Our customers run small electronics plants that build mixed boards in short runs, and they lose hours whenever the parts change.
They need an SMT pick and place machine to stand between their solder paste printer and reflow oven.

1. **Volume and price:** 100 machines a year. This is a mid-priced product: cost matters, but lost production costs the customer more.
2. **Boards:** 100 x 80 to 450 x 300 mm and 0.8 to 2.5 mm thick, with parts up to 30 mm tall already on the underside. A change of board width needs no tools.
3. **Parts:** at least 80 different parts on the machine at once, in 8 mm tape to EIA-481, on reels of 178 and 330 mm. The smallest chip is 1.0 x 0.5 mm. Supply at least 20 tape feeders.
4. **Later parts:** placing must also suit packages up to 15 mm square, 10 mm high and 8 g. Their feeders will be ordered later.
5. **Performance:** 7,500 parts an hour, within 0.1 mm at 3 sigma.
6. **Changeover:** the next job's reels are loaded away from the machine. One person exchanges them without tools.
7. **Line:** boards travel 900 mm above the floor, with the front rail fixed and 5 mm free along both edges. Signals follow SMEMA. Floors may be 15 mm out of level.
8. **Space:** at most 2,700 mm along the line, 2,600 mm deep with everything in place, and 2,200 mm high with covers open. At most 2,800 kg.
9. **Supplies:** 380 V three-phase, up to 6 kW. Air at 0.5 to 0.7 MPa through G1/4, up to 250 l/min. Rooms are at 20 to 28 °C.
10. **Safety:** nobody can reach moving parts while the machine runs, and opening a cover stops it. Covers lift with 60 N or less and stay up.

---

### Eighty tapes decide the width

An 8 mm tape feeder with its own motor fits a pitch of 16 mm. Eighty of them take 1,280 mm, so the feeders set the machine's width. Four trolleys of 23 slots give 92 places at a bay pitch of 464.5 mm.

| Choice | Alternative | Why it loses |
|---|---|---|
| Four trolleys | Fixed feeder bank | Reels would be loaded at the machine, against need 6 |
| All four in front | Two in front, two behind | A trolley's handle ends 1,372 mm from the centre; 2 x 1,372 = 2,744 mm exceeds 2,600 |
| Linear motors | Ball screw on the long axis | A 25 mm screw 1.7 m long may turn at about 1,150 rpm, 80 % of its whirling speed; 2 m/s would need a lead above 100 mm |
| Aluminium beam | Steel beam of the same section | About 88 kg instead of 30; the moving mass rises from 78 to 136 kg |
| Nozzles at 32 mm | Nozzles at 16 mm | The lifting motors are 30 mm in diameter |

With the trolleys in front, the rear bay is free for the electrics.

### One head that reaches every slot

Ten nozzles at 32 mm, twice the slot pitch, can pick together from alternate slots. The outermost pocket lies 874 mm from the centre and the outermost nozzle 144 mm from the head's middle. The head must therefore travel 730 mm each way; it gets 740.

The beam is a two-cell extrusion, 170 x 130 mm, on rails 2,000 mm apart. A 17 kg head in the middle bends it by 167 N x 2,000³ / (48 x 70,000 x 16.4 million) = 0.024 mm.

The beam has a motor at each end. With only one, a head at the far end would twist the saddle by 17 kg x 10 m/s² x 1.8 m = 306 N m. Together the motors give 800 N, or 10 m/s².

Shock absorbers of 59 J end the travel. With the head fully to one side, one of them stops about 45 kg at 1.5 m/s, which is 51 J with the motors off. A motor still pushing at its 1,000 N peak would add 15 J over the 15 mm stroke and overload it: 51 + 15 = 66 J. Absorbers rated above that must replace these before release.

Each nozzle has a voice coil for its 40 mm stroke and a small stepper to turn it. A spring lifts it when power fails. The fine nozzle's 0.4 mm mouth is covered by a chip 0.5 mm wide. The large one has a 3.5 mm mouth: 9.6 mm² x 0.085 MPa = 0.82 N, against 0.08 N for an 8 g part. Heavy parts will still need gentler acceleration.

### Trolleys roll on a poor floor, feeders must not

Castors cannot place a tape pocket accurately, so the trolley only delivers its feeder bank. A 50 mm cylinder lifts the bank 15 mm off the trolley and clamps it under four milled ears on the frame. The force is 1,963 mm² x 0.5 MPa = 982 N; a full bank should weigh about 400 N.

Two taper pins enter the bank first. Their 6 mm tips meet 10 mm holes, so they catch an error of 2 mm. Trolley and bank together have 1.3 mm of play to each side. A keyed plug connects in the same stroke. The castors screw out by up to 20 mm to follow the levelled machine.

### Boards of any thickness, one working height

Belts carry the board at 900 mm. A lift table then pushes two blades up and clamps the board's edges under fixed lips at 905 mm. The top face is always at the same height, whatever the thickness.

The front rail is fixed. The rear one moves on two ball screws, 1,440 mm apart and linked by a belt. A single screw in the middle would meet the lift table's cylinder and let the long rail skew. The opening runs from 50 to 350 mm.

### Materials and processes at 100 machines a year

| Pieces | Material | Process and what it asks |
|---|---|---|
| Base, bridges, dock frames | Mild steel S235 | Cut, welded, stress-relieved; rail beds, table seats and ears are milled afterwards in one set-up |
| Beam, conveyor rails | Aluminium 6063 | Extruded, so one constant section; seats and holes are milled |
| Head plates, saddles, feeder plates | Aluminium 6061 | Milled from plate, anodised |
| Stand for cameras and spare nozzles | Cast iron | Sand-cast, open to the front, with draft and 4 mm of stock on top and foot |
| Feeder body | Aluminium A380 | Die-cast with a 2 mm web; 4,800 a year carry the die; track and pin seats are milled |
| Feeder cover | Spring steel 301 | Laser-cut and folded; its own leaves press on tape and latch |
| Sprocket | Stainless 420 | Hardened; teeth and bore are wire-cut together |
| Nozzles | Stainless 303 | Turned |
| Cabinets, columns, roof | Steel DC01 | Laser-cut or punched, folded, powder-coated |
| Hood windows | Acrylic | Laser-cut, bent hot |

A cast bed would need a large pattern for 100 pieces a year; welding needs only fixtures.

Guides, motors, scales, ball splines, cylinders, valves, cameras, drives, switchgear, castors and gas springs are bought.

### Order of assembly

1. Weld and machine the base; fit its feet.
2. Fit docks, lift table, conveyor and camera stand.
3. Fit rails, saddles, beam and carriage, then the head, built on the bench.
4. Fit the wired electrical panel, then the cover frame.
5. Fit cabinets, doors, columns and guards. Once the cables are laid, close the rear bay and fit hoods and roof.
6. Build the eight trolleys, dock them in turn and calibrate.

### Check against the brief

| Need | Verdict |
|---|---|
| 1 Price | Not costed; the spare trolleys and their feeders belong in the sum |
| 2 Boards | Met: 50 to 350 mm wide, clamp blades 550 mm long, 40 mm clear below, 5 mm from belt to lip for boards up to 2.5 mm thick, and blades that rise to the lip for thin ones; a motor sets the width |
| 3 Tapes | Met for 92 slots and 48 feeders, half of them on the spare trolleys, but only with mixed reels: a trolley holds 14 small and 15 large ones. Eighty tapes thus need at least 24 large reels and 20 small ones; whether the buyer's jobs have them is still to be asked |
| 4 Later parts | A carried 10 mm part hangs at 938 - 10 = 928 mm, above placed ones at 905 + 10 = 915. Suction suffices at rest, with 0.82 N against 0.08; handling to be tested |
| 5 Output | To be tested. With ten chips of 0805 or larger picked together: 2.7 s placing + 0.13 s picking + 1.3 s travel and camera = 4.1 s, or 8,700 an hour. Picked singly, about 5,400: missed. The job software therefore places the feeders so that ten parts take two picking strokes on average, from neighbouring slots: a further stroke costs (6.7 - 4.1) / 9 = 0.29 s, and 4.1 + 0.29 = 4.4 s gives about 8,200, still to be timed |
| 5 Accuracy | To be tested, at 20 and at 28 °C |
| 6 Changeover | Met for a next job of up to 24 tapes, if they can be threaded without power, which has to be tried: trolleys roll out by hand and air clamps the bank. The machine stands while any bay is empty, so four trolleys alone could not be loaded elsewhere. Four spare ones come with it, with their banks and as many feeders: 4 + 4 = 8 trolleys and 24 + 24 = 48 feeders. The model shows only the docked half |
| 7 Line | Met: 900 mm, fixed front rail, lips 5 mm wide; the feet can raise the machine by 18 mm and the castors follow by up to 20 mm. Two 14-pole SMEMA sockets are wired; their signals are to be tested |
| 8 Size | Met: 2,399 mm long, about 2,300 deep, about 1,895 high with a hood open |
| 8 Mass | 2,400 kg estimated; to be weighed |
| 9 Supplies | 380 V motors and a G1/4 inlet are drawn; 5 kW and 200 l/min estimated; to be tested |
| 10 Reach | **Missed as delivered:** hands can reach the nozzles through 68 empty feeder slots, beside and above the feeders, and through the board openings of 430 x 80 mm, which are about 300 mm from the nearest nozzle |
| 10 Stopping | Met in layout: hoods, doors and bays have safety switches; stopping to be tested. The banks' 24 V comes from the supply of the belt and head motors, which the safety relay cuts off; on the control supply, only the controller would stop the feeders' 5 W motors. The banks add 4 x 1.5 = 6 A, so the motor supply carries 13 + 6 = 19 of its 40 A. Whether the feeders keep their tape position without power has to be tested |
| 10 Hood | To be tested: (61 - 39 N m) / 0.5 m = 44 N; open, the springs' 57 N m exceed the hood's 45 |

The empty slots must be filled with feeders or blanks before the machine runs, and neither may come out while it does: a feeder's latch opens by hand, and the bay switches sense only the trolleys. Blanks alone don't suffice: between a full bank and a bay post 207 - 182 = 25 mm stay open, and between the feeders and the guard's lip 915 - 900 = 15 mm. ISO 13857 asks for 850 mm behind the first gap and 120 behind the second; the nozzles come within 300 and 570 - 535 = 35. The board openings need fixed covers that close the gap to the neighbouring machines. Open tunnels would be too long: ISO 13857 asks for 850 mm to the nozzles, so 550 mm more at each end, and 2,399 + 2 x 550 = 3,499 mm exceeds 2,700. Blanks, a lock that holds them and the feeders in, closures beside and above the feeders, and the covers toward the neighbours still have to be designed. The model below has none of them, and it can't be released before they are in it.

These other weak spots stay open:

- **Crowded feeders:** neighbours clear each other by only 0.35 mm at their screw heads. A full bank must be tried.
- **Fine nozzles:** only one is drawn, to stand for a set. With a single one, chips of 1.0 x 0.5 mm would travel one per trip; the magazine has 20 nests. Nine more fine nozzles must go into the model and the supply. Every nozzle reaches the slots within 740 - 144 = 596 mm of the centre. Further out only some do, so small chips belong near the middle.
- **Feeder power:** each bank gets 1.5 A at 24 V, or 36 W. That is enough for seven 5 W feeders at once, so the controller advances ten in one bank in two groups.
- **Tall parts:** a 10 mm part hangs 1 mm lower than the tops of the stored nozzles. The controller keeps such parts clear of the magazine, also while it shows their neighbours to a camera.
- **Monitors:** they stand 18 mm beyond the cabinet's right end, so the next machine needs that gap at their height.
- **Low air pressure:** at 0.5 MPa the regulator has no reserve, so a drop while a bank is being clamped reduces the clamping force. A check valve holds the pressure afterwards. The controller must keep the gantry still until the air unit's pressure switch reports full pressure.

design.py (build123d, millimetres) builds the pieces and their assembly, and ends with product, the parts list, where each made piece names the folder of its shop programs. Part 1 of 8:

FILE: design.py
"""SMT pick and place machine: a ten-nozzle head on a linear-motor gantry, a board conveyor and four feeder trolleys."""
import math

from build123d import *


SIDES = (-1, 1)


def row(count, pitch, middle=0):
    return [middle + (k - (count - 1) / 2) * pitch for k in range(count)]


def about(middle, size):
    return (middle - size / 2, middle + size / 2)


def grid(us, vs):
    return [(u, v) for u in us for v in vs]


def square(pitch, middle=(0, 0)):
    return grid(about(middle[0], pitch), about(middle[1], pitch))


def diagonal(pitch, middle=(0, 0)):
    return square(pitch, middle)[::3]


# ---------------------------------------------------------------- Sizes
# Cabinet
HALF_X, TOP = 1188, 1480
HALF_Y = 850
SHEET, PCB_T = 2, 1.6
SEAM = 622  # white above, grey below
COLUMN_X, CABINET_X, ROOF_Y = 933, 918, 425
COLUMN_W = HALF_X - COLUMN_X
COLUMN_MID = COLUMN_X + COLUMN_W / 2
SHOULDER_R, INNER_CHEEK_T = 50, 3

# Welded base
SOLE_Z, TABLE_Z = (112, 132), (610, 640)
DECK, TABLE = SOLE_Z[1], TABLE_Z[1]
SEAT, SEAT_R = TABLE - 2, 10  # milled into the table after welding
SOLE_X, SOLE_Y = 1185, 846
TABLE_X, TABLE_Y = 1140, 400
WALL, WALL_Y, WALL_H = 12, 380, TABLE_Z[0] - DECK
BULKHEAD_X, END_WALL_X, OUTRIGGER_X, OUTRIGGER_L = 310, 1000, COLUMN_X - WALL / 2, 380
SILL_Y, SILL = 445, (100, 80, 8)
SILL_FEET_X, END_FEET_X = about(0, 660), about(0, 2150)
END_FEET, SILL_FEET = grid(END_FEET_X, about(0, 1350)), grid(SILL_FEET_X, (-SILL_Y, SILL_Y)) + grid(END_FEET_X, (0,))
FOOT_THREAD, FOOT_D, FOOT_H, FOOT_NUT_H = 42, 160, 45, 21
FRAME_EARTH, OUTRIGGER_EARTH_Y = (-1090, 260), 720
LIFTING_EYES = grid((-900, 900), (-170, 170))
WALL_SLOTS, TABLE_VENTS = grid((-845, -405, 405, 845), (330, 385)), grid((-785, -185, 545, 825), (-230,))

# Linear guides: rail width and height, height over the block, block width and length, its hole pitches, screw, counterbore
GUIDES = {25: (23, 22, 40, 48, 84, (35, 35), 6, 9), 20: (20, 17.5, 30, 44, 77.5, (36, 32), 5, 8.5)}
RAIL_PITCH, NIPPLE_DROP = 60, 9  # a grease coupler of 14 passes under saddle and carriage
AIR_GAP = 1
BUFFER_D, BUFFER_L, BUFFER_OUT = 20, 60, 20  # its thread, and how far its rod stands out; the rails have room for its stroke of 15

# Y axis; on a bridge u runs along it and v outward
Y_RANGE = (-535, 475)
BRIDGE_X, LEG_Y, LEG, GIRDER = 1055, 315, (140, 140, 10), (140, 100, 8)
GIRDER_Z, GIRDER_L, BED_T, BED_W, BED_SHOULDER = 960, 1420, 20, 180, 4
BED_Z = GIRDER_Z + GIRDER[1] + BED_T
BEAM_Y, BEAM_D, BEAM_H, BEAM_L = 137, 130, 170, 2080
BED_Y = BEAM_Y + sum(Y_RANGE) / 2
Y_RAIL_V, Y_TRACK_V, Y_SCALE_V = -55, 25, 78
Y_RAIL_L, Y_RAIL_HOLES = 1340, row(22, RAIL_PITCH)
Y_TRACK, Y_TRACK_HOLES = (1280, 80, 15), grid(row(7, 200), about(0, 66))  # the coil's pull of 2 kN bows it 0.02 between screws
Y_COIL_L, Y_COIL_HOLES = 250, grid(about(0, 200), about(0, 50))
Y_BLOCKS = about(0, 200)
SADDLE_L, SADDLE_T, SADDLE_V, BEAM_KEY = 300, 20, (-95, 88), 2
Y_STOP_U = (Y_RANGE[1] - Y_RANGE[0] + SADDLE_L) / 2 + BUFFER_OUT
BED_L, Y_STOP = 2 * Y_STOP_U, (25, 40)
Y_BUFFER_H = GUIDES[25][2] + SADDLE_T / 2
BEAM_BOLTS = grid(about(0, 60), about(Y_RAIL_V, 50))
READER_HOLES = about(0, 26)
Y_COIL_LEAD = -100

# X axis; on the beam's face u runs along it and v up
X_TRAVEL = 740  # 10 past the outermost tape pocket, and 5 past the limit marks
BEAM_Z, BEAM_FACE = BED_Z + GUIDES[25][2] + SADDLE_T, BEAM_Y - BEAM_D / 2
BEAM_TOP = BEAM_Z + BEAM_H / 2
BEAM_FRONT, BEAM_WALL, BEAM_WEB, BEAM_NOTCH_X = 12, 6, 10, 958
X_RAILS_V, X_SCALE_V = about(0, 136), 46
BEAM_CELLS = (BEAM_WALL - BEAM_H / 2, 0), (BEAM_WEB, BEAM_H / 2 - BEAM_WALL)
BEAM_SEAT_V, BEAM_SHOULDER = X_RAILS_V[1] + GUIDES[20][0] / 2, 3
X_RAIL_L, X_RAIL_HOLES = 1780, row(30, RAIL_PITCH)
X_TRACK, X_TRACK_HOLES = (1680, 70, 11), grid(row(12, 150), about(0, 58))  # the coil's pull of 1.3 kN bows it 0.02 between screws
X_COIL_L, X_COIL_HOLES = 200, grid(about(0, 140), about(0, 40))
X_BLOCKS = about(0, 180)
HEAD_W, CARRIAGE_T = 352, 12
X_STOP_U = X_TRAVEL + HEAD_W / 2 + BUFFER_OUT
X_STOP, X_STOP_V, X_BUFFER_H, X_STOP_SUNK = (22, 64, 52), 40, 36, 13
X_STOP_SCREWS = grid((11,), about(0, 44))

# Head; spindle axes on y = 0
SPINDLES = row(10, 32)
Z_STROKE, NOZZLE_L, NOZZLE_THROAT, FINE_THROAT = 40, 22, (2, -15), (2.5, -18)  # a throat's bore and end
NOZZLE_GROOVE_Z, NOZZLE_FLANGE_Z = 4.1, -6
NOZZLE_TIPS = {"Fine nozzle": (0.7, 0.4), "Nozzle": (1.8, 0.9), "Large nozzle": (5, 3.5)}  # outside and bore
HOLDER_Z, HOLDER_L, HOLDER_FLATS, HOLDER_FLATS_Z = 960, 22, 10, 17  # the stroke ends 2 below the top of the tape
SEAL_GROOVE_D, SEAL_GROOVE_Z, SEAL_Z = 9.2, (4.2, 6.2), 4.85
HEAD_BACK_Y, HEAD_TOP = (18, 30), 1320
LOWER_DECK_Z, UPPER_DECK_Z = (990, 1012), (1160, 1180)
DECK_CHANNEL, DECK_FIT = (320, 2), 0.06  # one channel in the head's back keeps both decks in line
DECK_FLANK_BAND = 0.03  # plus or minus, on each flank of channel and tongues
BALL_BUSH_Z, BEARING_Z = 983, UPPER_DECK_Z[1] - 5
SPLINE_NUT_Z, SPLINE_NUT_L = UPPER_DECK_Z[1] - 10, 21
PULLEY_Z, SPRING_L, SPRING_FREE = UPPER_DECK_Z[1] + 1, 63, 89
SPRING_Z = SPLINE_NUT_Z + SPLINE_NUT_L
COIL_L, COIL_CHAMBER, COIL_PORT_Z, GAP_SEAL_D = 110, (8, 102), 20, 6.03
MAGNET_Z = (LOWER_DECK_Z[1] + COIL_CHAMBER[0] + Z_STROKE, LOWER_DECK_Z[1] + COIL_CHAMBER[1])
TURN_MOTOR_Y, TURN_MOTOR_Z, TURN_TAKE_UP = -44.6, UPPER_DECK_Z[1] - 6, 2  # a belt of 150 on 20 and 40 teeth; the motor slides in slots to tension it
SPINDLE_PULLEY_D, TURN_PULLEY_D = 25, 12.2
DECK_SCREWS_X = row(3, 128)
HEAD_SCREWS, HEAD_DOWELS = grid(about(0, 336), (1075, 1190)), grid(about(0, 334), (1105,))
HEAD_DOWEL_SLOT = (6, 4)  # the left dowel has a hole, the right one a slot
HEAD_BOARD, HEAD_BOARD_Z = (340, 100), 1265
HEAD_BOARD_HOLES = grid(about(0, 328), about(0, 88))
HEAD_BOARD_LANDS, LAND_D, BOARD_RELIEF = HEAD_BOARD_HOLES + grid(row(3, 80), about(0, 88)), 7, 3
SCALE_SENSOR_Z, SCALE_SENSOR_H = 1272, 13
HEAD_SOCKETS, SPINDLE_SOCKETS = grid(about(0, 64), (42,)), grid((13,), (-28, -5, 18))  # supply and CAN; turn motor, voice coil and valve
PUFF_SOCKET = (154, 42)
DECK_EDGE, DECK_LIP, DECK_TIE_Z, CAMERA_TIE_Z = -70, 4, UPPER_DECK_Z[0] + 7, 1185
MANIFOLD_Y, MANIFOLD_H, VALVE_Y = (-110, -74), 44, -87
VACUUM_Z, PUFF_Z, EJECTOR_X, PUFF_X = 10, 30, 128, 64
MANIFOLD_SCREWS = grid(about(0, 336), (-101,))
CAMERA_BRACKET_T, CAMERA_BRACKET_SCREWS = 6, grid(about(0, 56), (1001,))
MARK_CAMERA_Z, MARK_CAMERA_HOLES = 1070, about(0, 20)

# Steppers by NEMA size: square, length, hole pitch, screw, pilot, shaft diameter and length
STEPPERS = {11: (28, 32, 23, 2.5, 22, 5, 17), 17: (42.3, 40, 31, 3, 22, 5, 17), 23: (56.4, 56, 47.1, 4, 38.1, 6.35, 21)}
BEARINGS = {"608": (8, 12.5, 22, 7)}  # bore, between the rings, outside, width

# Conveyor at SMEMA height; a rail's inner face is its y = 0
LINE_Z, FIXED_RAIL_Y = 900, -190
BOARD = (500, 300, 1.6)
MOVING_RAIL_Y, WIDTH_RANGE = FIXED_RAIL_Y + BOARD[1] + 0.5, (-250, 50)
CONVEYOR_L, CONVEYOR_T, CONVEYOR_Z, LIP_Z, RIB_T = 2360, 12, (862, 908), 905, 3.5
RIB_Z, LIP_W, BELT_SPAN = (874, LINE_Z - 1.1), 5, (0.4, 3.4)  # the lip reaches over the clamp blade, so the board is pinched and not bowed
RAIL_BOX_W, RAIL_SOLE, RAIL_WALL, RAIL_FLOOR = 42, 823, 4, 8  # a box under the motors: the clamp bows the rail by 0.1
CONVEYOR_SECTION = [(-CONVEYOR_T, CONVEYOR_Z[0]), (-RAIL_BOX_W, CONVEYOR_Z[0]), (-RAIL_BOX_W, RAIL_SOLE), (0, RAIL_SOLE), (0, RIB_Z[0]), (RIB_T, RIB_Z[0]),
                    (RIB_T, RIB_Z[1]), (0, RIB_Z[1]), (0, LIP_Z), (LIP_W, LIP_Z), (LIP_W, CONVEYOR_Z[1]), (-CONVEYOR_T, CONVEYOR_Z[1])]
RAIL_CELL = (RAIL_WALL - RAIL_BOX_W, -RAIL_WALL), (RAIL_SOLE + RAIL_FLOOR, CONVEYOR_Z[0] - RAIL_WALL)
WHEEL_D, WHEEL_Z, IDLER_BORE, IDLER_SPAN = 28, 885, 6.1, (0.1, 7.9)
EDGE_STRIP, BLADE_T = 4.9, 1.2  # SMEMA: wheels and blades stay within 5 of the board's edge
IDLER_SEAT, IDLER_HUB_D, LOW_HEAD_H = -4.5, 12, 1.5
SECTIONS = {"entry": (-345, -1160), "work": (300, -300), "exit": (345, 1160)}  # motor, idler
RIB_GAPS = [sorted((side * a, side * b)) for side in SIDES for a, b in ((SECTIONS["work"][0] - 22, SECTIONS["exit"][0] + 22), (SECTIONS["exit"][1] - 22, CONVEYOR_L / 2))]
BLADE_PINS, BLADE_PIN_SEAT, BLADE_LIFT = grid(about(0, 360), (881,)), -3, 7
BOARD_SENSORS = grid((-1100, -400, 255, 1100), (LINE_Z + 1,))
FRAMES_X, FRAME_T = (-720, 720), 30
FRAME_FRONT = FIXED_RAIL_Y - CONVEYOR_T - FRAME_T
CARRIER_Y = MOVING_RAIL_Y + CONVEYOR_T
FRAME_REAR = CARRIER_Y + WIDTH_RANGE[1] + 2 * FRAME_T
FRAME_FEET_Y, FRAME_FOOT_H, RAIL_SCREWS_Y = (FRAME_FRONT - 15, FRAME_REAR + 15), 20, (-32, -19)
WIDTH_SCREW_Z, WIDTH_SHAFT_Z, WIDTH_SHAFT_PILOT, WIDTH_LEAD = 720, 790, 29, 5
BEARING_RING_L = 8
WIDTH_BEARING_IN = BEARING_RING_L + BEARINGS["608"][3]
LINK_PULLEY_Y, LINK_PULLEY_D, WIDTH_MOTOR_Y = FRAME_REAR + 5, 25, FRAME_REAR + 55
ROLLER_AT, ROLLER_D, TENSION_ARM_T, TENSION_CLAMP_Z = (50, 738), 20, 6, 765
SHAFT_WASHER = (6.4, 17, 3)
WIDTH_SWITCH_Z, WIDTH_SWITCH_SUNK, GUIDE_SHAFT_D = 750, 0.3, 15.96  # the guide shafts are 15.98 with their chrome
COUPLING_Y, COUPLING_SCREWS = -35, grid((0,), (5, 20))
WIDTH_BRACKET_T, WIDTH_BRACKET_SCREWS = 5, grid(about(0, 44), (25,))
LIFT_Y, LIFT_Z, LIFT_STROKE, LIFT_TABLE = -15, 760, 45, (560, 360, 10)
LIFT_POSTS = grid(about(0, 420), about(LIFT_Y, 280))
LIFT_POST_D, LIFT_POST_L, LIFT_SHANK = 15.88, 182, (14, 24)  # 15.9 with its chrome: 0.06 of play all round
LIFT_SHANK_D = LIFT_SHANK[0] + 0.035  # H7/s6
LIFT_CYLINDER_H, LIFT_CYLINDER_HOLES, LIFT_PORTS_Z = 86, 50, (13, 22 + LIFT_STROKE)
REED, REED_SOCKET_H, LIFT_REEDS = (6, 20, 4), 8, (14, 40)
SUPPORT_PINS = grid(about(0, 240), (FIXED_RAIL_Y + 25,))  # two of the set that is laid out for each board, where any width clears them

# Cameras, nozzle magazine and reject box
STATION_Y, STATION_Z = -330, 880
STAND_FRONT, STAND_T, STAND_TOP_T, STAND_FOOT_T, STAND_SCREW_SEAT, STAND_STOCK = -45, 7, 8, 11, 9, 4
STAND_RIBS_X, STAND_SCREWS, STAND_KEY_HOLE = (-660, -460, -160, 160, 380), grid(row(3, 320, -80), (0,)), 26
CAMERAS_X, MAGAZINE_X, REJECT_X = (-320, 320), 0, -600
STATIONS_X = (*CAMERAS_X, MAGAZINE_X, REJECT_X)
STAND_HOLES, STAND_CABLE_HOLE = grid(about(0, 64), (0,)), 40
CUP_H, CUP_FLOOR, CUP_PLUG_Z = 30, 6, 10.5
MAGAZINE_H, NEST_Z, MAGAZINE_ROWS, SHUTTER_STROKE = 37.7, 36, (-14, 14), 8
SHUTTER_PINS, SHUTTER_PIN_Z = grid(about(0, 192), (0,)), 31.9
MAGAZINE_W, MAGAZINE_END, SHUTTER_TAB, SHUTTER_ROD_Z = 56, 200, 178, 20

# Docks and trolleys; x = 0 is a bay's middle
BAY_PITCH = 464.5
BAYS = row(4, BAY_PITCH)
DOCK_WALLS_X = [-909, *row(3, BAY_PITCH), 909]
DOCK_BEAM_Y, DOCK_BEAM_Z, DOCK_PLATE_T = (-710, -690), (558, 618), 10
DOCK_GUIDE_T, GUIDE_PLAY, END_GUIDE_X = 20, 1, 911.5
BAY_POST_W, END_POST_W, BAY_POST_T, BAY_POST_Y, BAY_POST_TOP = 50, 25, 10, (-772, -500), 942
BAY_POST_SEAM, BAY_POST_SEAM_Z = (4, 1), 830
DATUM_X, DATUM_H, DATUM_STOCK = 191.5, 30, 2  # the ears that the bank is clamped under
BAY_SWITCH, BAY_SWITCH_TAIL, BAY_SWITCH_SUNK = (-192, 578), 55, 0.3  # it senses the edge of the trolley's side
DOCK_Y, DOCK_STROKE, DOCK_RESERVE, BANK_DROP = -648, 40, 5, 15  # the bank meets the ears with stroke in reserve
DOCK_CYLINDER_Z, DOCK_RODS_X, YOKE_Z = (465, 555), about(0, 110), (613, 643)
DOCK_SCREWS, YOKE_SCREWS = grid(about(0, 66), (543,)), grid(about(0, 60), (DOCK_Y,))
DOCK_PLATE_HOLES = grid(about(0, 176), (543,)) + grid(about(0, 60), (480,))
TAPER_PINS, BANK_PLUG = grid(about(0, 350), (DOCK_Y,)), (152, DOCK_Y)
TAPER_SHANK, TAPER_RELIEF_D, TAPER_HEAD = [(3.6, -12), (4.015, -11), (4.015, -2)], 7.4, [(4.95, 0), (4.95, 9), (3, 16)]  # centred before the plug meets its socket
TAPER_HOLE, TAPER_SLOT_L = (10, 18), 13
SOCKET_SLOT, PLUG_POCKET, PLUG_DEPTH, LEAD_HOLE = (14, 10, 4), (20, 24, 5), 22, 9
BUMPERS_X = about(0, 308)
DOCK_PORTS = grid((DOCK_Y + 20,), (DOCK_CYLINDER_Z[0] + 23, DOCK_CYLINDER_Z[0] + 32 + DOCK_STROKE + DOCK_RESERVE))
DOCK_REEDS = (DOCK_Y, DOCK_CYLINDER_Z[0] + 27.5 + DOCK_STROKE / 2)
CHUTE_T, CHUTE_SCREWS = 1.5, grid(about(0, 300), (621,))
CHUTE_BACK = [(-625, 262), (-TABLE_Y, 400), (-TABLE_Y, 630)]
CHUTE_FRONT = [(-480, 605), (-480, 430), (-625, 340)]
CHUTE_FLARE = [(185, 640), (185, 493), (150, 458), (150, 250)]
TROLLEY_Y, TROLLEY_END = -1300, DOCK_BEAM_Y[0] - 3
TONGUE_Y, TONGUE_Z = -606, (626, 735)  # it reaches over the dock beam, along the guides
TROLLEY_IN, TROLLEY_T, TROLLEY_OUT, TROLLEY_Z = 190, 4, 230, (84, 880)
TROLLEY_FLOOR_T = 6
HANDLE_X, HANDLE_Z, HANDLE_OUT = 206, (560, 860), 64
HANDLE_D, HANDLE_WALL, HANDLE_R = 16, 2, 32
CASTORS_X, CASTORS_Y, CASTOR_H = about(0, 307), (-1255, -590), TROLLEY_Z[0] - TROLLEY_FLOOR_T
CASTOR_D, CASTOR_TRAIL, CASTOR_SWIVEL = 60, 20, 35
CASTOR_THREAD, CASTOR_STEM = 16, (CASTOR_H, TROLLEY_Z[0])  # the stems screw up to 20 out of the castors, to suit the machine's feet
DIVIDERS, DIVIDER_T, RACK_IN = row(13, 24.5), 2.5, 171
RACK_RODS, RACK_ROD_D = [(-1290, 590), (-1195, 519), (-1108, 585)], 8  # a reel of 178 goes in over the first, through a gap of 187
RACK_FLANGE_HOLES = grid((183,), (615, 773))
TAPE_BAR, RACK_AXLE, TAPE_BAR_D, TAPE_BAR_WALL = (-1180, 759), (-1130, 741), 20, 1.5
RACK_FLANGES_Y, PLUNGER_D, PLUNGER_PIN_D, PLUNGER_STROKE = (-1262, -1095), 16, 8, 5  # the plunger's nose stops the rack at either flange
PLUNGER_ARM = Vector(RACK_FLANGES_Y[0] + DIVIDER_T + PLUNGER_D / 2 - RACK_AXLE[0], -50)  # from the axle
RACK_ANGLE = PLUNGER_ARM.get_angle(Vector(0, -1)) + math.degrees(math.asin((RACK_FLANGES_Y[1] - DIVIDER_T - PLUNGER_D / 2 - RACK_AXLE[0]) / PLUNGER_ARM.length))
PLUNGER_HOLES = [tuple(Vector(RACK_AXLE) + PLUNGER_ARM.rotate(Axis.Z, angle))[:2] for angle in (0, RACK_ANGLE)]
CRADLE_Z, CRADLE_T, CRADLE_Y, COMBS_Y = 278.5, 2.5, (-1285, -880), (-1272, -1060)
COMB_T, COMB_H, COMB_SLOTS = 3, 27, row(16, 22)
REEL_LANES, REEL_SLOT, REEL_Y = row(15, 22), (15.5, 136), -974  # for reels of 330, which roll in under the raised rack
BIN_Z, BIN_Y, BIN_W, BIN_T = (176, 250), (-1285, -600), 376, 1
BANK_SHELF_Z, BANK_SHELF_STEP, BANK_SHELF_T = 652, 40, 6  # z of the two steps that carry the posts
BANK_POST_D, BANK_POST_L, BANK_POSTS = 15.4, 105, grid(about(0, 280), (-690,))  # under a full bank's centre of mass; 0.6 of play lets the dock seat it
BANK_Z, BANK_Y, BANK_W, BANK_PLATE_W = (754, 784), (-790, -460), 376, 397
BANK_GROOVE, BANK_TEE, BANK_TEE_END, BLOCK_KEY = (6, 5), (10.5, 2.5), -715, (5.96, 3)
PIN_SLOT = (6.5, 5.1, 10)  # 5.06 with its hard anodising
BANK_LEAD_Z, LEAD_HOLE_END, BANK_SOCKET = 771, DOCK_Y - 17, (-BANK_PLUG[0], -10.5)
SLOTS, FITTED_SLOTS = row(23, 16), (0, 8, 10, 12, 14, 22)
NOSE_Y, BLOCK_H, DEFLECTOR_T = -480, 67, 3
BLOCK_SCREWS = grid(about(0, 272), (-470,))  # their heads pass inside the dock's pins and socket
BANK_BOARD, BANK_BOARD_Z, BANK_BOARD_HOLES = (370, 44), 821, about(0, 240)

# Tape feeder; the origin is where its nose meets the bank
FEEDER_X, FEEDER_COVER_T, FEEDER_L, FEEDER_H = (-6, 5.2), 0.8, 560, 159
TRACK_X, TRACK_Y, TRACK_Z = (-4, 4.4), (-254, 0), 115  # EIA-481, 8 mm tape
HOLES_X, POCKETS_X = sum(TRACK_X) / 2 - 2.25, sum(TRACK_X) / 2 + 1.25  # EIA-481: seen along the feed, the holes lie 1.75 from the left edge
POCKET_GROOVE, POCKET_DEPTH = about(POCKETS_X, 4.5), 2.6  # embossed pockets hang in it
GUIDE_ROOT_Y, GUIDE_RAMP_Y, PEEL_EDGE_Y, GUIDE_W = (-170, -110), (-78, -60), -28, 8
GUIDE_TAB_Y, COVER_BEND_R = (-100, -84), 4 * FEEDER_COVER_T
FEEDER_PINS_Z, FEEDER_PIN, FEEDER_PIN_SEAT = (13, 60.5), (5, 8), 4.99  # a pin stands out as far as it is pressed in
LATCH_GROOVE, LATCH_GROOVE_H, LATCH_BITE, LATCH_FLANK = (-304, -290), 5, 3, 14
LATCH_X, LATCH_PIVOT, LATCH_PIVOT_D, LATCH_TAIL_Z = (2.1, 5.1), (-192, 11), 6, (-11, -4)
LATCH_LEAF_ROOT_Y, LATCH_LEAF_Y, LATCH_LEAF_Z = (-420, -404), (-488, -428), 3.5
SPROCKET_AT, SPROCKET_X, SPROCKET_D, SPROCKET_TEETH = (-40, 90), HOLES_X - 0.5, 50, 40
FEEDER_DRIVE, PEEL_DRIVE = ((-160, -26), (76, 101)), ((-396, -356), (70, 90))
PEEL_AT, PEEL_ROLLER_D, PEEL_NIP, PEEL_NIP_ANGLE = (-367, 122.5), 12, 11.05, 140  # the nip points down the chute
GEAR_CASE_X, FEEDER_GEARS_X, INDEX_GEAR_D, PEEL_GEAR_D = (-8, FEEDER_X[0]), (-7.25, -6.05), 70, 14
FEEDER_BOARD_AT, FEEDER_BOARD, FEEDER_TONGUE = (-95, 37), (170, 50), (-0.5, 22)
CONTACTS_X, CONTACTS_OUT = FEEDER_X[1] - PCB_T - 1.25, 5.3  # the spring pins, pressed in
FEEDER_SOCKET = (7, 6)
FEEDER_LEAD_Y = FEEDER_BOARD_AT[0] - FEEDER_SOCKET[0]
FEEDER_SCREWS = [(-120, 54), (-470, 102)]  # into the drive's two lugs, the first through the board
LUG_SEAT_D, LUG_SLOT = 7, 9  # the lug at the sprocket has a hole, the far one a slot
FEEDER_KEY, FEEDER_KEYS = (8, 6, 2.2), grid((sum(FEEDER_X) / 2,), about(103, 7.5))
FEEDER_RIB, FEEDER_TEE, FEEDER_RIB_Y, CAST_STOCK = (5.9, 4.5), (9, 1.9), (-286, -10), 0.5
FEEDER_HEEL_Y, HEEL_LEAD_IN, FEEDER_RELIEF = -245, 5, 0.25
FEEDER_CELLS = [  # cored out between the ribs
    [(-183, 2.5), (-183, 65), (-163, 65), (-163, 110), (-244, 110), (-244, 2.5)], [(-246, 2.5), (-246, 111.5), (-314, 68.5), (-314, 2.5)],
    [(-316, 2.5), (-316, 67), (-403, 10.7), (-389, 2.5)], [(-270, 113.5), (-344, 113.5), (-344, 65.5)],
    [(-346, 64), (-346, 113.5), (-372, 113.5), (-425.5, 83), (-425.5, 22), (-405, 26)],
    [(-399, 112), (-404, 117), (-427, 156), (-437.5, 156), (-437.5, 90)], [(-557, 122), (-537, 122), (-537, 146.5), (-551, 146.5), (-557, 139)],
    [(-21, 67), (-3, 67), (-3, 94), (-10, 102), (-10, 79)], [(-95, 64.5), (-56, 64.5), (-64.5, 73), (-95, 73)]]
FEEDER_FLUTES = [
    ((-161, -109), (64.5, 73)), ((-161, -67), (104, 110)), ((-180, -3), (2.5, 8)), ((-557, -428), (21.5, 28)),
    ((-556, -493), (88, 120)), ((-487, -440), (88, 120)), ((-544, -440), (149, 156.8))]

# Cover frame
POST_X, POST, POST_FOOT_T, COVER_TUBE = 1166, (40, 60, 3), 8, (40, 40, 3)
POST_SCREWS = grid((-48,), about(0, 30))
ROOF_BEAM_Y, ROOF_BEAM_Z = 335, TOP - SHEET - COVER_TUBE[1] / 2
TOP_RAIL_Z = ROOF_BEAM_Z - COVER_TUBE[1]
CORNER_SCREW_Y, PANEL_SCREW_Y = 440, 410
CABINET_SCREWS_Z, COLUMN_SCREWS_Z = about((DECK + SEAM) / 2, 380), (700, 1380)
CABINET_FOOT_SCREW, CABINET_EARTH = (936, 795), (-1090, 340)
ROOF_SCREWS_X, POST_EARTH_Z = about(0, 1200), 590
COLUMN_FOOT_SCREW, COLUMN_TOP_SCREW = (-735, 604), (COLUMN_X + 20, ROOF_BEAM_Z)  # an inner cheek to its outrigger and to the roof beam
HATCH_AT, HATCH, HATCH_LAP, HATCH_PILOT = (-710, 402), (200, 300), 18, 3.8  # in the outer side of each front cabinet
HATCH_SCREWS = grid(HATCH_AT[:1], about(HATCH_AT[1], HATCH[1] + HATCH_LAP))

# Covers and controls
GRILLE_RINGS, GRILLE_SLOT, FAN_HOLES = (10, 15, 20, 25, 30, 35, 40), 2.5, 71.5
ROOF_FANS = grid((-781, 781), (-145, 145))
LEFT_VENT, RIGHT_VENT = (-992.5, 460.5), (1021.5, 302.5)
ISOLATOR_AT, ISOLATOR_WELL, ISOLATOR_HOLES = (-1089.5, 460.5), (80, 80), 48
SERVICE_AT, SERVICE_WELL, WELL_DEPTH = (1043, 482), (232, 116), 30
SERVICE_FAN, SERVICE_BUTTON, SERVICE_USB, USB_HOLES = (1, 11), (-75, 20), (76, 20), about(0, 30)
PANEL_Z, PANEL, CONSOLE_Z, CONSOLE_DEPTH = 1210.5, (240, 165, 3), (1109, 1318), 25
PANEL_SCREWS = grid(row(3, 109.5), about(0, 143.5))
BUTTONS, STOP_BUTTON = grid(row(3, 50.5, -24.5), (-32.5, 30)), (79.5, -1.5)
CONTROL_HOLE = 22.3  # IEC 60947-5-1
TRAY_W, TRAY_DEPTH, TRAYS_Z, TRAY_T = 251, 158, (947, 1067), 2.5
TRAY_SCREWS, TRAY_HOLE = grid(about(0, 219), (959, 986, 1028, 1056)), (0, 973)
KEYBOARD_HOLE = (0, 1076)
MONITOR, MONITOR_AT, MONITOR_OFF, VESA = (272, 210, 40), (9.5, 1426), 35, 75
MONITOR_BRACKET_T, MONITOR_SCREWS, MONITOR_CABLE = 3, grid(about(0, 90), (1342,)), (0, 1346)
LAMP_Y, LAMP_D, LAMP_BASE, LAMP_H = -700, 48, 77, 170
GUARD_Y, GUARD_SLOTS = -817, grid(row(31, 60), row(5, 10, 1001))
GUARD_SCREWS, GUARD_RETURN = grid((-797,), (985, 1030)), 45
SHIELD_Y, SHIELD_Z = Y_RANGE[0] - 35, (915, 946)  # the guard's bottom return roofs the feeders up to the nozzles
HOOD_BUMPERS, HOOD_SWITCHES = (grid(about(0, pitch), (1041,)) for pitch in (1600, 1720))
HOOD_CABLE_HOLE = (-740, HOOD_SWITCHES[0][1])
DOOR, DOOR_Z, DOOR_PIVOT, DOOR_GAP = (780, 484, 20), (DECK + SEAM) / 2, (12, 11), 5
DOOR_ROD_D, DOOR_HOLE, DOOR_ROD_IN, DOOR_LOCK_U, DOOR_SWITCH = 8, 8.2, 6, 735, (690, 24)  # the switch stands 5 behind the shut door
DOOR_BUFFER_D = 25
DOOR_BUFFER = (730, DOOR[2] - DOOR_PIVOT[1] + DOOR_BUFFER_D / 2)
DOOR_EARTH, DOOR_LOOP, DOOR_SLOTS = (70, 0), 350, grid(row(6, 60, DOOR[0] / 2 - DOOR_PIVOT[0]), row(4, 12, -170))
END_DOOR_Y = DOOR[0] / 2 - DOOR_PIVOT[0]
REAR_DOOR_X = CABINET_X - DOOR_GAP - DOOR_PIVOT[0]
DOORS = {  # pivot, heading, hand, opening angle
    "left door": ((DOOR_PIVOT[1] - HALF_X, END_DOOR_Y), -90, 1, 114),
    "right door": ((HALF_X - DOOR_PIVOT[1], -END_DOOR_Y), 90, 1, 114),
    "rear right door": ((REAR_DOOR_X, HALF_Y - DOOR_PIVOT[1]), 180, 1, 118.5),
    "rear left door": ((-REAR_DOOR_X, HALF_Y - DOOR_PIVOT[1]), 180, -1, 118.5)}
INLET_W, INLET_DEPTH = 2 * (CABINET_X - DOOR[0] - 2 * DOOR_GAP), 42
INLET_SCREWS = grid(about(0, 180), (825,))
MAINS_CABLE_D, MAINS_CONDUIT = 12, (16, 21)  # bore and outside
MAINS_GLAND, AIR_INLET, SMEMA_SOCKETS = (-60, 220), (60, 220), grid(about(0, 200), (520,))
BAY_FAN_AT, BAY_FAN_CUT, BAY_FAN_DEPTH = (0, 525), 125, 55
REAR_DECK_SCREWS = grid(row(3, 800), (632,))
REAR_FLOOR_SCREWS = grid((-906, 906), (650,))

# Hood
HOOD_X, HOOD_Z, WINDOW_Z, WINDOW_T = 930, 1030, 1077, 5
HOOD_PIVOT, HOOD_ANGLE, HOOD_RIB_T, LUG_X = (-385, 1466), 70, 6, (914.5, 922.5)
HOOD_IN = HOOD_X - HOOD_RIB_T
HOOD_NECK, HOOD_PIVOT_HOLE, HOOD_RAIL, HOOD_BOTTOM_RAIL = 18, 8.1, (30, 25, 3), (80, 25, 3)
HOOD_STOP = tuple(Vector(-(HOOD_NECK + 8.5) / 2, -26).rotate(Axis.Z, -HOOD_ANGLE))[:2]  # from the pivot to a screw head of 8.5
CAPS_X, CAPS_Z, CAPS_Y = row(4, 609), (1094, 1408), -446
HOOD_HANDLE_L, HOOD_HANDLE_Z, HOOD_HANDLE_POSTS = 600, 1057, about(0, 400)
STRUT_FOOT, STRUT_HEAD, STRUT_EYE_W = (-495, 1406), (-765, 1454), 20

# Electrics; on the plate u runs to the left of the machine and v up
GEAR_Y, GEAR_Z = 397, 412
GEAR_PLATE_SCREWS = grid(about(0, 1500), about(GEAR_Z, 364))
DUCTS_V, DUCT_L, DUCT_W, DUCT_H, DUCT_SCREWS = about(0, 280), 1820, 40, 100, row(3, 780)
DUCT_BASE_SLOT = 14  # the base is slotted for its screws
DUCTS_Z, DUCT_SLOTS = [GEAR_Z + v for v in DUCTS_V], row(90, 20)
DIN_U, DIN_L, DIN_SCREWS, END_CLAMP_W = 360, 1000, about(0, 940), 10
DIN_GEAR = {  # places along the plate, width, height, depth; they stand side by side between two end clamps
    "Terminal row": ((770,), 140, 60, 47), "Main breaker": ((673,), 54, 85, 70), "Control breaker": ((628,), 36, 85, 70),
    "Contactor": ((587.5, 542.5), 45, 77, 90), "Safety relay": ((497.5,), 45, 99, 114), "Control supply": ((442.5,), 65, 125, 114),
    "Fuse row": ((340,), 140, 86, 70), "Motor supply": ((215,), 110, 125, 150), "Motion controller": ((100,), 120, 110, 80)}
PLATE_GEAR = {  # places along the plate, width, height, depth
    "Mains filter": ((-210,), 50, 190, 85), "Servo drive": ((-330, -410, -490), 60, 150, 175), "Stepper rack": ((-710,), 220, 150, 130)}
IO_BOARD_U, IO_BOARD_Z, IO_BOARD = -40, 16, (160, 100)
END_CLAMPS_U = about(DIN_U, 960 + END_CLAMP_W)
IO_SOCKETS = {  # J1 onward
    "Supply": (-69.5, 40), "Controller": (-48, 40), **{f"Bank {k}": (u, 40) for k, u in enumerate(row(4, 27, 17), 1)},
    "Console": (-58, -42), "Conveyor": (-29, -42), "Air unit": (-9, -42), "Right cabinet": (6, -42), "Valves": (26, -42), "Left light": (45, -42),
    "Right light": (58, -42), "Upstream": (73, 10), "Downstream": (73, -12), "Roof fans": (-73, 16), "Left fan": (-73, 3),
    **{f"Cylinder {k}": (u, -12) for k, u in enumerate(row(5, 11.5, -47), 1)}}
END_GEAR = {  # end of the machine, place on its wall, width, height, depth
    "Computer": (1, (150, 240), 260, 200, 110), "Air unit": (-1, (-150, 240), 160, 200, 70), "Valve island": (-1, (110, 215), 100, 200, 60)}
GEAR_EAR, VALVES_V = 10, row(6, 30)

# Energy chains and their carriers; each cable has a lane of its own
CHAIN_R, CHAIN_H, CHAIN_BAR, CHAIN_SIDE, BEND_LINKS, LANE = 75, 26, 2.5, 5, 8, 10
CHAIN_PITCH = math.pi * CHAIN_R / BEND_LINKS
X_CHAIN, Y_CHAIN = (14, 6), (11, 10)  # links in each straight, lanes
X_CHAIN_Y, Y_CHAIN_X, Y_CHAIN_Z = 147, 1083, 1240
CHAIN_DOWELS, DOWEL_D, COMB = grid((-15,), about(0, 40)), 6, 40  # from a chain's end
CARRIER_T, X_SHELF, Y_SHELF, Y_CARRIER_X, Y_CARRIER_TIE_Z = 3, BEAM_TOP + 2 * CHAIN_R, Y_CHAIN_Z + 2 * CHAIN_R, 954, 1310
BEAM_LANES, Y_LANES = row(Y_CHAIN[1], LANE, X_CHAIN_Y), row(Y_CHAIN[1], LANE, Y_CHAIN_X)
BYPASS_LANES, BYPASS_TIES, BEAM_TIES = row(2, LANE, 99), range(-950, 200, 125), (COMB, 310, 580, 850)
HEAD_LANES, HEAD_TIES_Y, CARRIAGE_TIES = row(4, LANE, 105), (60, -15), grid((0, 150), (1245,))
X_CARRIER_SCREWS, Y_CARRIER_SCREWS = grid(about(0, 50), (1305,)), grid((1000,), about(BEAM_Y, 90))
Y_SHELF_TIE_X, OUTER_LANES = 1025, range(5, Y_CHAIN[1])
Y_TRAY_SCREWS, Y_TRAY_TIES = grid((-ROOF_Y, ROOF_Y), (1280,)), (COMB, 230, 420)

# Cable ways in the frame
TIE_HOLE, TIE_PITCH, TIE_SLOT, TIE_OFF = 7, 16, (7, 3), 4
WAY_Y, WAY_Z, WAY_L, WAY_H, WAY_LANE = -278, 480, 2020, 32, 24  # the long tray under the table; z is its floor
WAY_LANES = dict(zip(("head air", "cameras", "hoses", "banks", "motors", "sensors"), row(6, WAY_LANE, WAY_Y)))
WAY_W, WAY_TIES = 7 * WAY_LANE, row(19, 100)
CROSS_X, CROSS_Y, CROSS_Z, CROSS_TIES = 460, (WAY_Y + WAY_W / 2 - 6, WALL_Y - WALL), WAY_Z + WAY_H, (270, 60, -150)
CROSS_LANES = dict(zip(("sensors", "motors", "banks"), row(3, WAY_LANE, CROSS_X)))
DUCT_OUTLET, DUCT_MOUTH, WIRE_LANES, CABLE_LANE = (76, 34), 900, row(3, 7, -3), 12  # lanes from a duct's middle outward
LOW_LANES, HIGH_LANES, END_TIES = row(3, 25, 190), row(4, 25, 547.5), row(4, 200)[::-1]  # on the end walls
WALL_WINDOWS_X, WINDOW_LANE, SENSOR_RISER = about(0, 2050), 1016, (390, 400)
OUTRIGGER_TIE_Y, OUTRIGGER_LANES = 560, (350, 435, 520)
FLOOR_LANES, FLOOR_TIES, FLOOR_TIE_Y = {"air": 540, "mains": 580}, (-330, -580, -830), 660
RISER_X, RISER_Y, RISER_Z, RISER_TIES = 1178, (ROOF_Y + POST[1] / 2, 700), (330, 1300), (360, 640, 880, 1120, 1280)
RISER_LANES, GANTRY_LANES = {"fans": 470, "signals": 620, "data": 650, "safety": 680}, row(Y_CHAIN[1], LANE, 545)[::-1]
ROOF_TIES, ROOF_CABLE_X = row(7, 260, 80), 1000
DOCK_WAY_X, DOCK_HOSES_TIE, DOCK_CABLE_TIE, DOCK_REEDS_TIE = 195, (-468, 515), (130, 555), (-160, 575)
BAY_WAY, BAY_WAY_TAPES, BAY_SWITCH_TAPE = (392, -350), (-840, -620, -380, -170, 90, 260, 450), (-162, 589)
STAND_BACK, STAND_LANES, STAND_TIE_Z, STAND_WAY_Y = 48, row(3, TIE_PITCH), 740, -250
RAIL_TIES, CARRIER_TIE_Z, FRAME_TIE = grid((-180, 30, 240, 440, 580), (836,)), 765, (30, 656)
BELTS_HOLE, WIDTH_HOLE, END_SENSOR_Y = (670, 130), (640, 275), -239

# Metric screws: pitch, clearance hole, cap head, key
METRIC = {2.5: (0.45, 2.9, 4.5, 2), 3: (0.5, 3.4, 5.5, 2.5), 4: (0.7, 4.5, 7, 3), 5: (0.8, 5.5, 8.5, 4),
          6: (1, 6.6, 10, 5), 8: (1.25, 9, 13, 6), 10: (1.5, 11, 16, 8), 12: (1.75, 13.5, 18, 10)}
SHOULDER_SCREWS = {6: (5, 6, 10, 4.5), 8: (6, 6, 13, 5.5)}  # thread, its length, head diameter and height
WELD_VENT, COLLAR_H = 4, 1.5
PRESS = 0.02

# Terminals, sockets, leads and hose ports of the bought units: kind, place and way out; terminals have their number and pitch
MOUTHS = {"RJ45": (11.9, (-2.4, 4.5), 13), "USB-A": (12.5, about(0, 5.1), 9), "USB-C": (8.4, about(0, 2.6), 6.2)}  # IEC 60603-7 and 62680: width, height, depth
D_SUB_PINS = grid(row(5, 2.77), (1.42,)) + grid(row(4, 2.77), (-1.42,))  # IEC 60807
PLUG_LENGTHS = {"ferrule": 5, "ring M5": 16, "RJ45": 22, "USB-A": 24, "USB-C": 22, "D-sub 9": 34, "M8 3": 30, "M12 8": 40}


def gear_ports(name, top, bottom):
    """Each is (u, depth, number of terminals, pitch) or (u, depth, plug)."""
    half = {**DIN_GEAR, **PLATE_GEAR, **END_GEAR}[name][-2] / 2
    return {name: {title: (kind[0], (u, v, depth), way) if len(kind) == 1 else ("ferrule", (u, v, depth), way, *kind)
                   for ports, v, way in ((top, half, "+Y"), (bottom, -half, "-Y")) for title, (u, depth, *kind) in ports.items()}}


def lead(at, way):
    return {"lead": ("lead", at, way)}


def in_turn(titles, spots, *kind):
    return {title: (*spot, *kind) for title, spot in zip(titles.split(", "), spots)}


def relay_groups(titles):
    """An inductive switch has two channels out and back, and its supply, which the relay limits to 0.5 A."""
    def terminals(title):
        return (6, 3.2) if title.endswith(("hood", "door", "bays")) else (5, 4) if title == "drives" else (4, 4)

    return {title: (*spot, *terminals(title)) for title, spot in zip(titles.split(", "), RELAY_GROUPS)}


TERMINAL_GROUPS, RELAY_GROUPS = grid(row(7, 20)[::-1], (22,)), grid((-7.5, 12.5), row(4, 16, 46))
PORTS = {
    # groups of L1, L2, L3 and PE: the second and third are bridged, and so are the fourth to sixth; the seventh is all earth
    **gear_ports("Terminal row", in_turn("isolator, spare, control breaker, drive 1, drive 2, drive 3, bond", TERMINAL_GROUPS, 4, 5),
                 in_turn("main breaker, filter, contactor 1, contactor 2, motor supply, supply earth, frame", TERMINAL_GROUPS, 4, 5)),
    **gear_ports("Main breaker", {"load": (0, 30, 3, 18)}, {"line": (0, 30, 3, 18)}),
    **gear_ports("Control breaker", {"line": (0, 30, 2, 18)}, {"load": (0, 30, 2, 18)}),
    **gear_ports("Contactor", {"link": (0, 30, 3, 11)}, {"poles": (0, 30, 3, 11), "coil": (0, 52, 4, 8)}),
    **gear_ports("Safety relay", relay_groups("supply, controller, rear stop, rear hood, drives, dump valve, bays"),
                 relay_groups("front stop, front hood, right door, rear right door, contactor 1, contactor 2, left door, rear left door")),
    **gear_ports("Control supply", {"out": (-12.5, 60, 2, 8)}, {"in": (7.5, 60, 2, 8), "earth": (-12.5, 60, 1, 8)}),
    **gear_ports("Motor supply", {"out": (35, 80, 2, 11)}, {"in": (-5, 80, 4, 8)}),
    **gear_ports("Fuse row", {"control feed": (50, 25, 2, 8), "motor feed": (-50, 25, 2, 11), "stepper rack": (-30, 40, 3, 5), "bond": (50, 40, 1, 5),
                              "input board": (-10, 40, 3, 5), **in_turn("safety relay, controller, bay fan", grid((30, 10, -50), (40,)), 2, 5)},
                 {"head": (-30, 40, 3, 5), "computer": (10, 40, 2, 5)}),
    **gear_ports("Motion controller", {"supply": (50, 25, 2, 5), "safety": (50, 45, 2, 5), "head": (30, 35, 3, 4), "input board": (10, 35, 3, 4),
                                       "computer": (-10, 35, "RJ45"), "bus out": (-30, 35, "RJ45")}, {}),
    **gear_ports("Mains filter", {"line": (0, 60, 3, 10)}, {"load": (0, 60, 4, 10)}),
    **gear_ports("Servo drive", {"bus in": (20, 25, "RJ45"), "bus out": (0, 45, "RJ45"), "logic in": (20, 62, 5, 4), "logic out": (-20, 62, 5, 4),
                                 "mains": (-20, 25, 4, 5), "scale": (0, 85, "D-sub 9")}, {"motor": (0, 60, 4, 8)}),
    **gear_ports("Stepper rack", {"supply": (100, 30, 3, 5), "bus in": (80, 30, "RJ45"), "encoder": (-100, 70, 4, 4),
                                  **{f"motor {k}": (u, 70, 4, 4) for k, u in enumerate(row(7, 20, -20)[::-1], 1)}}, {}),
    **gear_ports("Computer", {**in_turn("camera 1, camera 2, mark camera, controller", [(-110, 85), (-90, 85), (50, 30), (20, 55)], "RJ45"),
                              **in_turn("keyboard, mouse, socket", grid((-105, -80, -55), (45,)), "USB-A"),
                              **in_turn("front monitor, rear monitor", [(-30, 45), (-10, 80)], "USB-C")}, {"supply": (80, 30, 2, 5)}),
    "Isolator body": {"line": ("ferrule", (0, -10, -55), "-Z", 4, 8), "load": ("ferrule", (0, 10, -55), "-Z", 4, 8), "earth": ("ferrule", (0, -24, -40), "-Y", 1, 8)},
    "Air unit": {"in": ("fitting", (-80, 25, 33), "-X"), "out": ("fitting", (80, 25, 33), "+X"),
                 "dump valve": ("lead", (-55, 90, 33), "+Y"), "switch": ("lead", (-55, 0, 20), "-Y")},
    "Valve island": {"in": ("fitting", (-30, 50, 16), "-X"), "through": ("fitting", (18, 100, 16), "+Y"), **lead((-18, -100, 16), "-Y"),
                     **{f"{k}{way}": ("fitting", (50, v + off, 45), "+X") for k, v in enumerate(VALVES_V[::-1], 1) for way, off in zip("AB", (6, -6))}},

    "Air inlet": {"out": ("fitting", (0, 0, -20), "-Z")},
    "Ejector": {"in": ("fitting", (0, 14, 45), "+Y"), "puff": ("fitting", (-14, 0, 45), "-X"), **lead((16, 6, 22), "+Y")},
    "Manifold": {"puff": ("fitting", (PUFF_X, MANIFOLD_Y[0], PUFF_Z), "-Y"),
                 **{f"outlet {k}": ("fitting", (x, MANIFOLD_Y[1], COIL_PORT_Z), "+Y") for k, x in enumerate(SPINDLES, 1)}},
    "Dock cylinder": {**{way: ("fitting", (74, *spot), "+X") for way, spot in zip("AB", DOCK_PORTS)}, "switches": ("M8 3", (-74 - REED_SOCKET_H, *DOCK_REEDS), "-X")},
    "Lift cylinder": {**{way: ("fitting", (0, -32, z), "-Y") for way, z in zip("AB", LIFT_PORTS_Z)}, "switches": ("M8 3", (LIFT_REEDS[0], -32 - REED_SOCKET_H, LIFT_REEDS[1]), "-Y")},
    "Shutter cylinder": {"A": ("fitting", (0, 0, 35), "+Z")},
    "Voice coil case": {"air": ("fitting", (0, -15, COIL_PORT_Z), "-Y"), **lead((0, -15, 92), "-Y")},
    "Turn motor case": lead((0, -STEPPERS[11][0] / 2, -27), "-Y"), "Vacuum valve": lead((0, 0, 40), "+Z"),
    "Belt motor case": lead((0, -STEPPERS[17][0] / 2, -36), "-Y"),
    "Width motor case": {**lead((-STEPPERS[23][0] / 2, 0, -30), "-X"), "encoder": ("lead", (-STEPPERS[23][0] / 2, 0, -48), "-X")},
    "Feeder motor case": lead((1.5, FEEDER_LEAD_Y, FEEDER_DRIVE[1][0]), "-Z"),
    "X motor coil": lead((X_COIL_L / 2, 0, 24), "+X"), "X read head": lead((0, 8, 26), "+Y"),
    "Y motor coil": lead((Y_COIL_LEAD, 0, GUIDES[25][2]), "+Z"), "Y read head": lead((0, 0, GUIDES[25][2]), "+Z"),
    "Mark camera": {"data": ("RJ45", (0, -14.5, 21), "+Z")}, "Part camera": {"data": ("RJ45", (0, 0, -92), "-Z")},
    "Monitor": {"data": ("USB-C", (0, MONITOR_CABLE[1] - MONITOR_AT[1], 0), "-Z")},
    "Board sensor": lead((0, 0, 14), "+Z"), "Width switch": lead((0, 0, 16), "+Z"), "Hood switch": lead((0, 0, 40), "+Z"), "Door switch": lead((0, 10, 20), "+Y"),
    "Bay switch": {"contacts": ("M12 8", (0, 0, BAY_SWITCH_TAIL), "+Z")}, "Bay fan": lead((52, 52, -BAY_FAN_DEPTH), "-Z"),
    "Dock socket": lead((0, 0, -34), "-Z"), "Bank plug": lead((0, 5, BANK_LEAD_Z - BANK_Z[0]), "+Y"), "Line socket": lead((0, 0, -16), "-Z"), "USB socket": {"data": ("USB-A", (0, 0, -25), "-Z")},
    **{fan: lead((37, -24, -25), "-Z") for fan in ("Fan", "Service fan")},
    "Lamp base": {"terminals": ("ferrule", (0, 0, -14), "-Z", 4, 4)}, "Keyboard": lead((0, 60, 7.5), "+Y"), "Mouse": lead((0, 50, 2), "+Y"),
    "Push button": {"contact": ("ferrule", (0, 0, -34), "-Z", 2, 6)}, "Stop shroud": {"contacts": ("ferrule", (0, 0, -45), "-Z", 4, 4)},
    "Earth stud": {"ring": ("ring M5", (0, 0, 2), "-Y")}, "Earth bolt": {"ring": ("ring M5", (0, 0, 2), "-Y")}}

# Materials and finishes
S235, DC01, ALU, PROFILE, STAINLESS = "mild steel S235", "steel DC01", "aluminium 6061-T6", "aluminium 6063-T6", "stainless steel 304"
WHITE, GREY, PALE, SILVER, DARK, BLACK = "#efefef paint", "#adb3ae paint", "#dcdcdc paint", "#d8d8d8 paint", "#303032 paint", "#161616 paint"
STEEL, BLACKENED, ANODISED, BLACK_PLASTIC = "steel", "blackened steel", "aluminium", "black plastic"
GEAR_PLASTIC, YELLOW, GREEN_BOARD = "light grey plastic", "#e6d812 plastic", "#1c6b38 plastic"


# ---------------------------------------------------------------- Features
# A feature lies along an axis, over a span of it. Across X a spot is (y, z), across Y (x, z), across Z (x, y).
CUT = Mode.SUBTRACT
WAYS = {"+X": (1, 0, 0), "-X": (-1, 0, 0), "+Y": (0, 1, 0), "-Y": (0, -1, 0), "+Z": (0, 0, 1), "-Z": (0, 0, -1)}


def point(axis, spot, at):
    u, v = spot
    return {"X": (at, u, v), "Y": (u, at, v), "Z": (u, v, at)}[axis[-1]]


def on(way, spot, at):
    """The place on a face that looks that way: z out of the face and, on an upright one, y up."""
    right = {"+X": "+Y", "-X": "-Y", "+Y": "-X"}.get(way, "+X")
    return Plane(point(way, spot, at), WAYS[right], WAYS[way]).location


def shifted(spots, by):
    return [(u + by[0], v + by[1]) for u, v in spots]


def outline(corners):
    """A closed sketch through corners (u, v) or (u, v, radius)."""
    with BuildSketch() as sketch:
        with BuildLine():
            Polyline([corner[:2] for corner in corners], close=True)
        make_face()
        for u, v, radius in (corner for corner in corners if len(corner) > 2):
            fillet(sketch.vertices().sort_by_distance((u, v, 0))[0], radius)
    return sketch.sketch


def oblong(us, vs, radius=0, spots=((0, 0),)):
    with BuildSketch() as sketch:
        with Locations(shifted(spots, (sum(us) / 2, sum(vs) / 2))):
            if radius:
                RectangleRounded(us[1] - us[0], vs[1] - vs[0], radius)
            else:
                Rectangle(us[1] - us[0], vs[1] - vs[0])
    return sketch.sketch


def centred(width, height, radius=0, spots=((0, 0),)):
    return oblong(about(0, width), about(0, height), radius, spots)


def circles(spots, d):
    with BuildSketch() as sketch:
        with Locations(list(spots)):
            Circle(d / 2)
    return sketch.sketch


def slots(spots, length, width, angle=0):
    with BuildSketch() as sketch:
        with Locations(list(spots)):
            SlotOverall(length, width, rotation=angle)
    return sketch.sketch


def hexagon(flats):
    with BuildSketch() as sketch:
        RegularPolygon(flats / 2, 6, major_radius=False)
    return sketch.sketch


def grille(spot):
    """Ring slots over an 80 mm fan, held by a cross."""
    with BuildSketch() as sketch:
        with Locations(spot):
            for radius in reversed(GRILLE_RINGS):
                Circle(radius)
                Circle(radius - GRILLE_SLOT, mode=CUT)
            Rectangle(90, 3.5, mode=CUT)
            Rectangle(3.5, 90, mode=CUT)
    return sketch.sketch


def folded(path, t, radius=None):
    """The section of a bent sheet that lies to the left of a path; a third number is that bend's inner radius."""
    spots = [Vector(*spot[:2]) for spot in path]
    lefts = [Vector(0, 0, 1).cross(b - a).normalized() for a, b in zip(spots, spots[1:])]
    near, far = [], []
    for given, spot, before, after in zip(path, spots, lefts[:1] + lefts, lefts + lefts[-1:]):
        other, turn = spot + (before + after) * (t / (1 + before.dot(after))), before.cross(after).Z
        inner = given[2] if len(given) > 2 else radius or t
        near.append((spot.X, spot.Y, inner + t * (turn > 0))[:3 if turn else 2])
        far.append((other.X, other.Y, inner + t * (turn < 0))[:3 if turn else 2])
    return outline(near + far[::-1])


def loop(wheels, t):
    """A belt that runs anticlockwise round wheels (u, v, diameter); a negative diameter presses on its back."""
    with BuildSketch() as sketch:
        for grow, mode in ((t, Mode.ADD), (0, CUT)):
            rims = [(Vector(u, v), d / 2 + grow - t * (d < 0)) for u, v, d in wheels]
            runs = []
            for (a, first), (b, second) in zip(rims, rims[1:] + rims[:1]):
                out = (b - a).normalized().rotate(Axis.Z, -math.degrees(math.acos((first - second) / (b - a).length)))
                runs.append((a + out * first, b + out * second))
            with BuildLine():
                for (start, end), (onward, _) in zip(runs, runs[1:] + runs[:1]):
                    Line(start, end)
                    TangentArc(end, onward, tangent=end - start)
            make_face(mode=mode)
    return sketch.sketch


def pad(axis, sketch, span, mode=Mode.ADD):
    plane = {"X": Plane.YZ.offset(min(span)), "Y": Plane.XZ.offset(-min(span)), "Z": Plane.XY.offset(min(span))}[axis]
    extrude(plane * sketch, max(span) - min(span), dir=WAYS["+" + axis], mode=mode)


def pocket(axis, sketch, span):
    pad(axis, sketch, span, CUT)


def block(xs, ys, zs, mode=Mode.ADD):
    pad("Z", oblong(sorted(xs), sorted(ys)), zs, mode)


def boss(axis, spots, d, span):
    pad(axis, circles(spots, d), span)


def holes(axis, spots, d, span):
    pocket(axis, circles(spots, d), span)


def disc(d, span):
    boss("Z", [(0, 0)], d, span)


def bore(d, span):
    holes("Z", [(0, 0)], d, span)


def screw_holes(axis, spots, size, span, sunk=0):
    """Clearance holes, counterbored from the span's second end."""
    holes(axis, spots, METRIC[size][1], span)
    if sunk:
        holes(axis, spots, METRIC[size][2] + 1, (span[1] - math.copysign(sunk, span[1] - span[0]), span[1]))
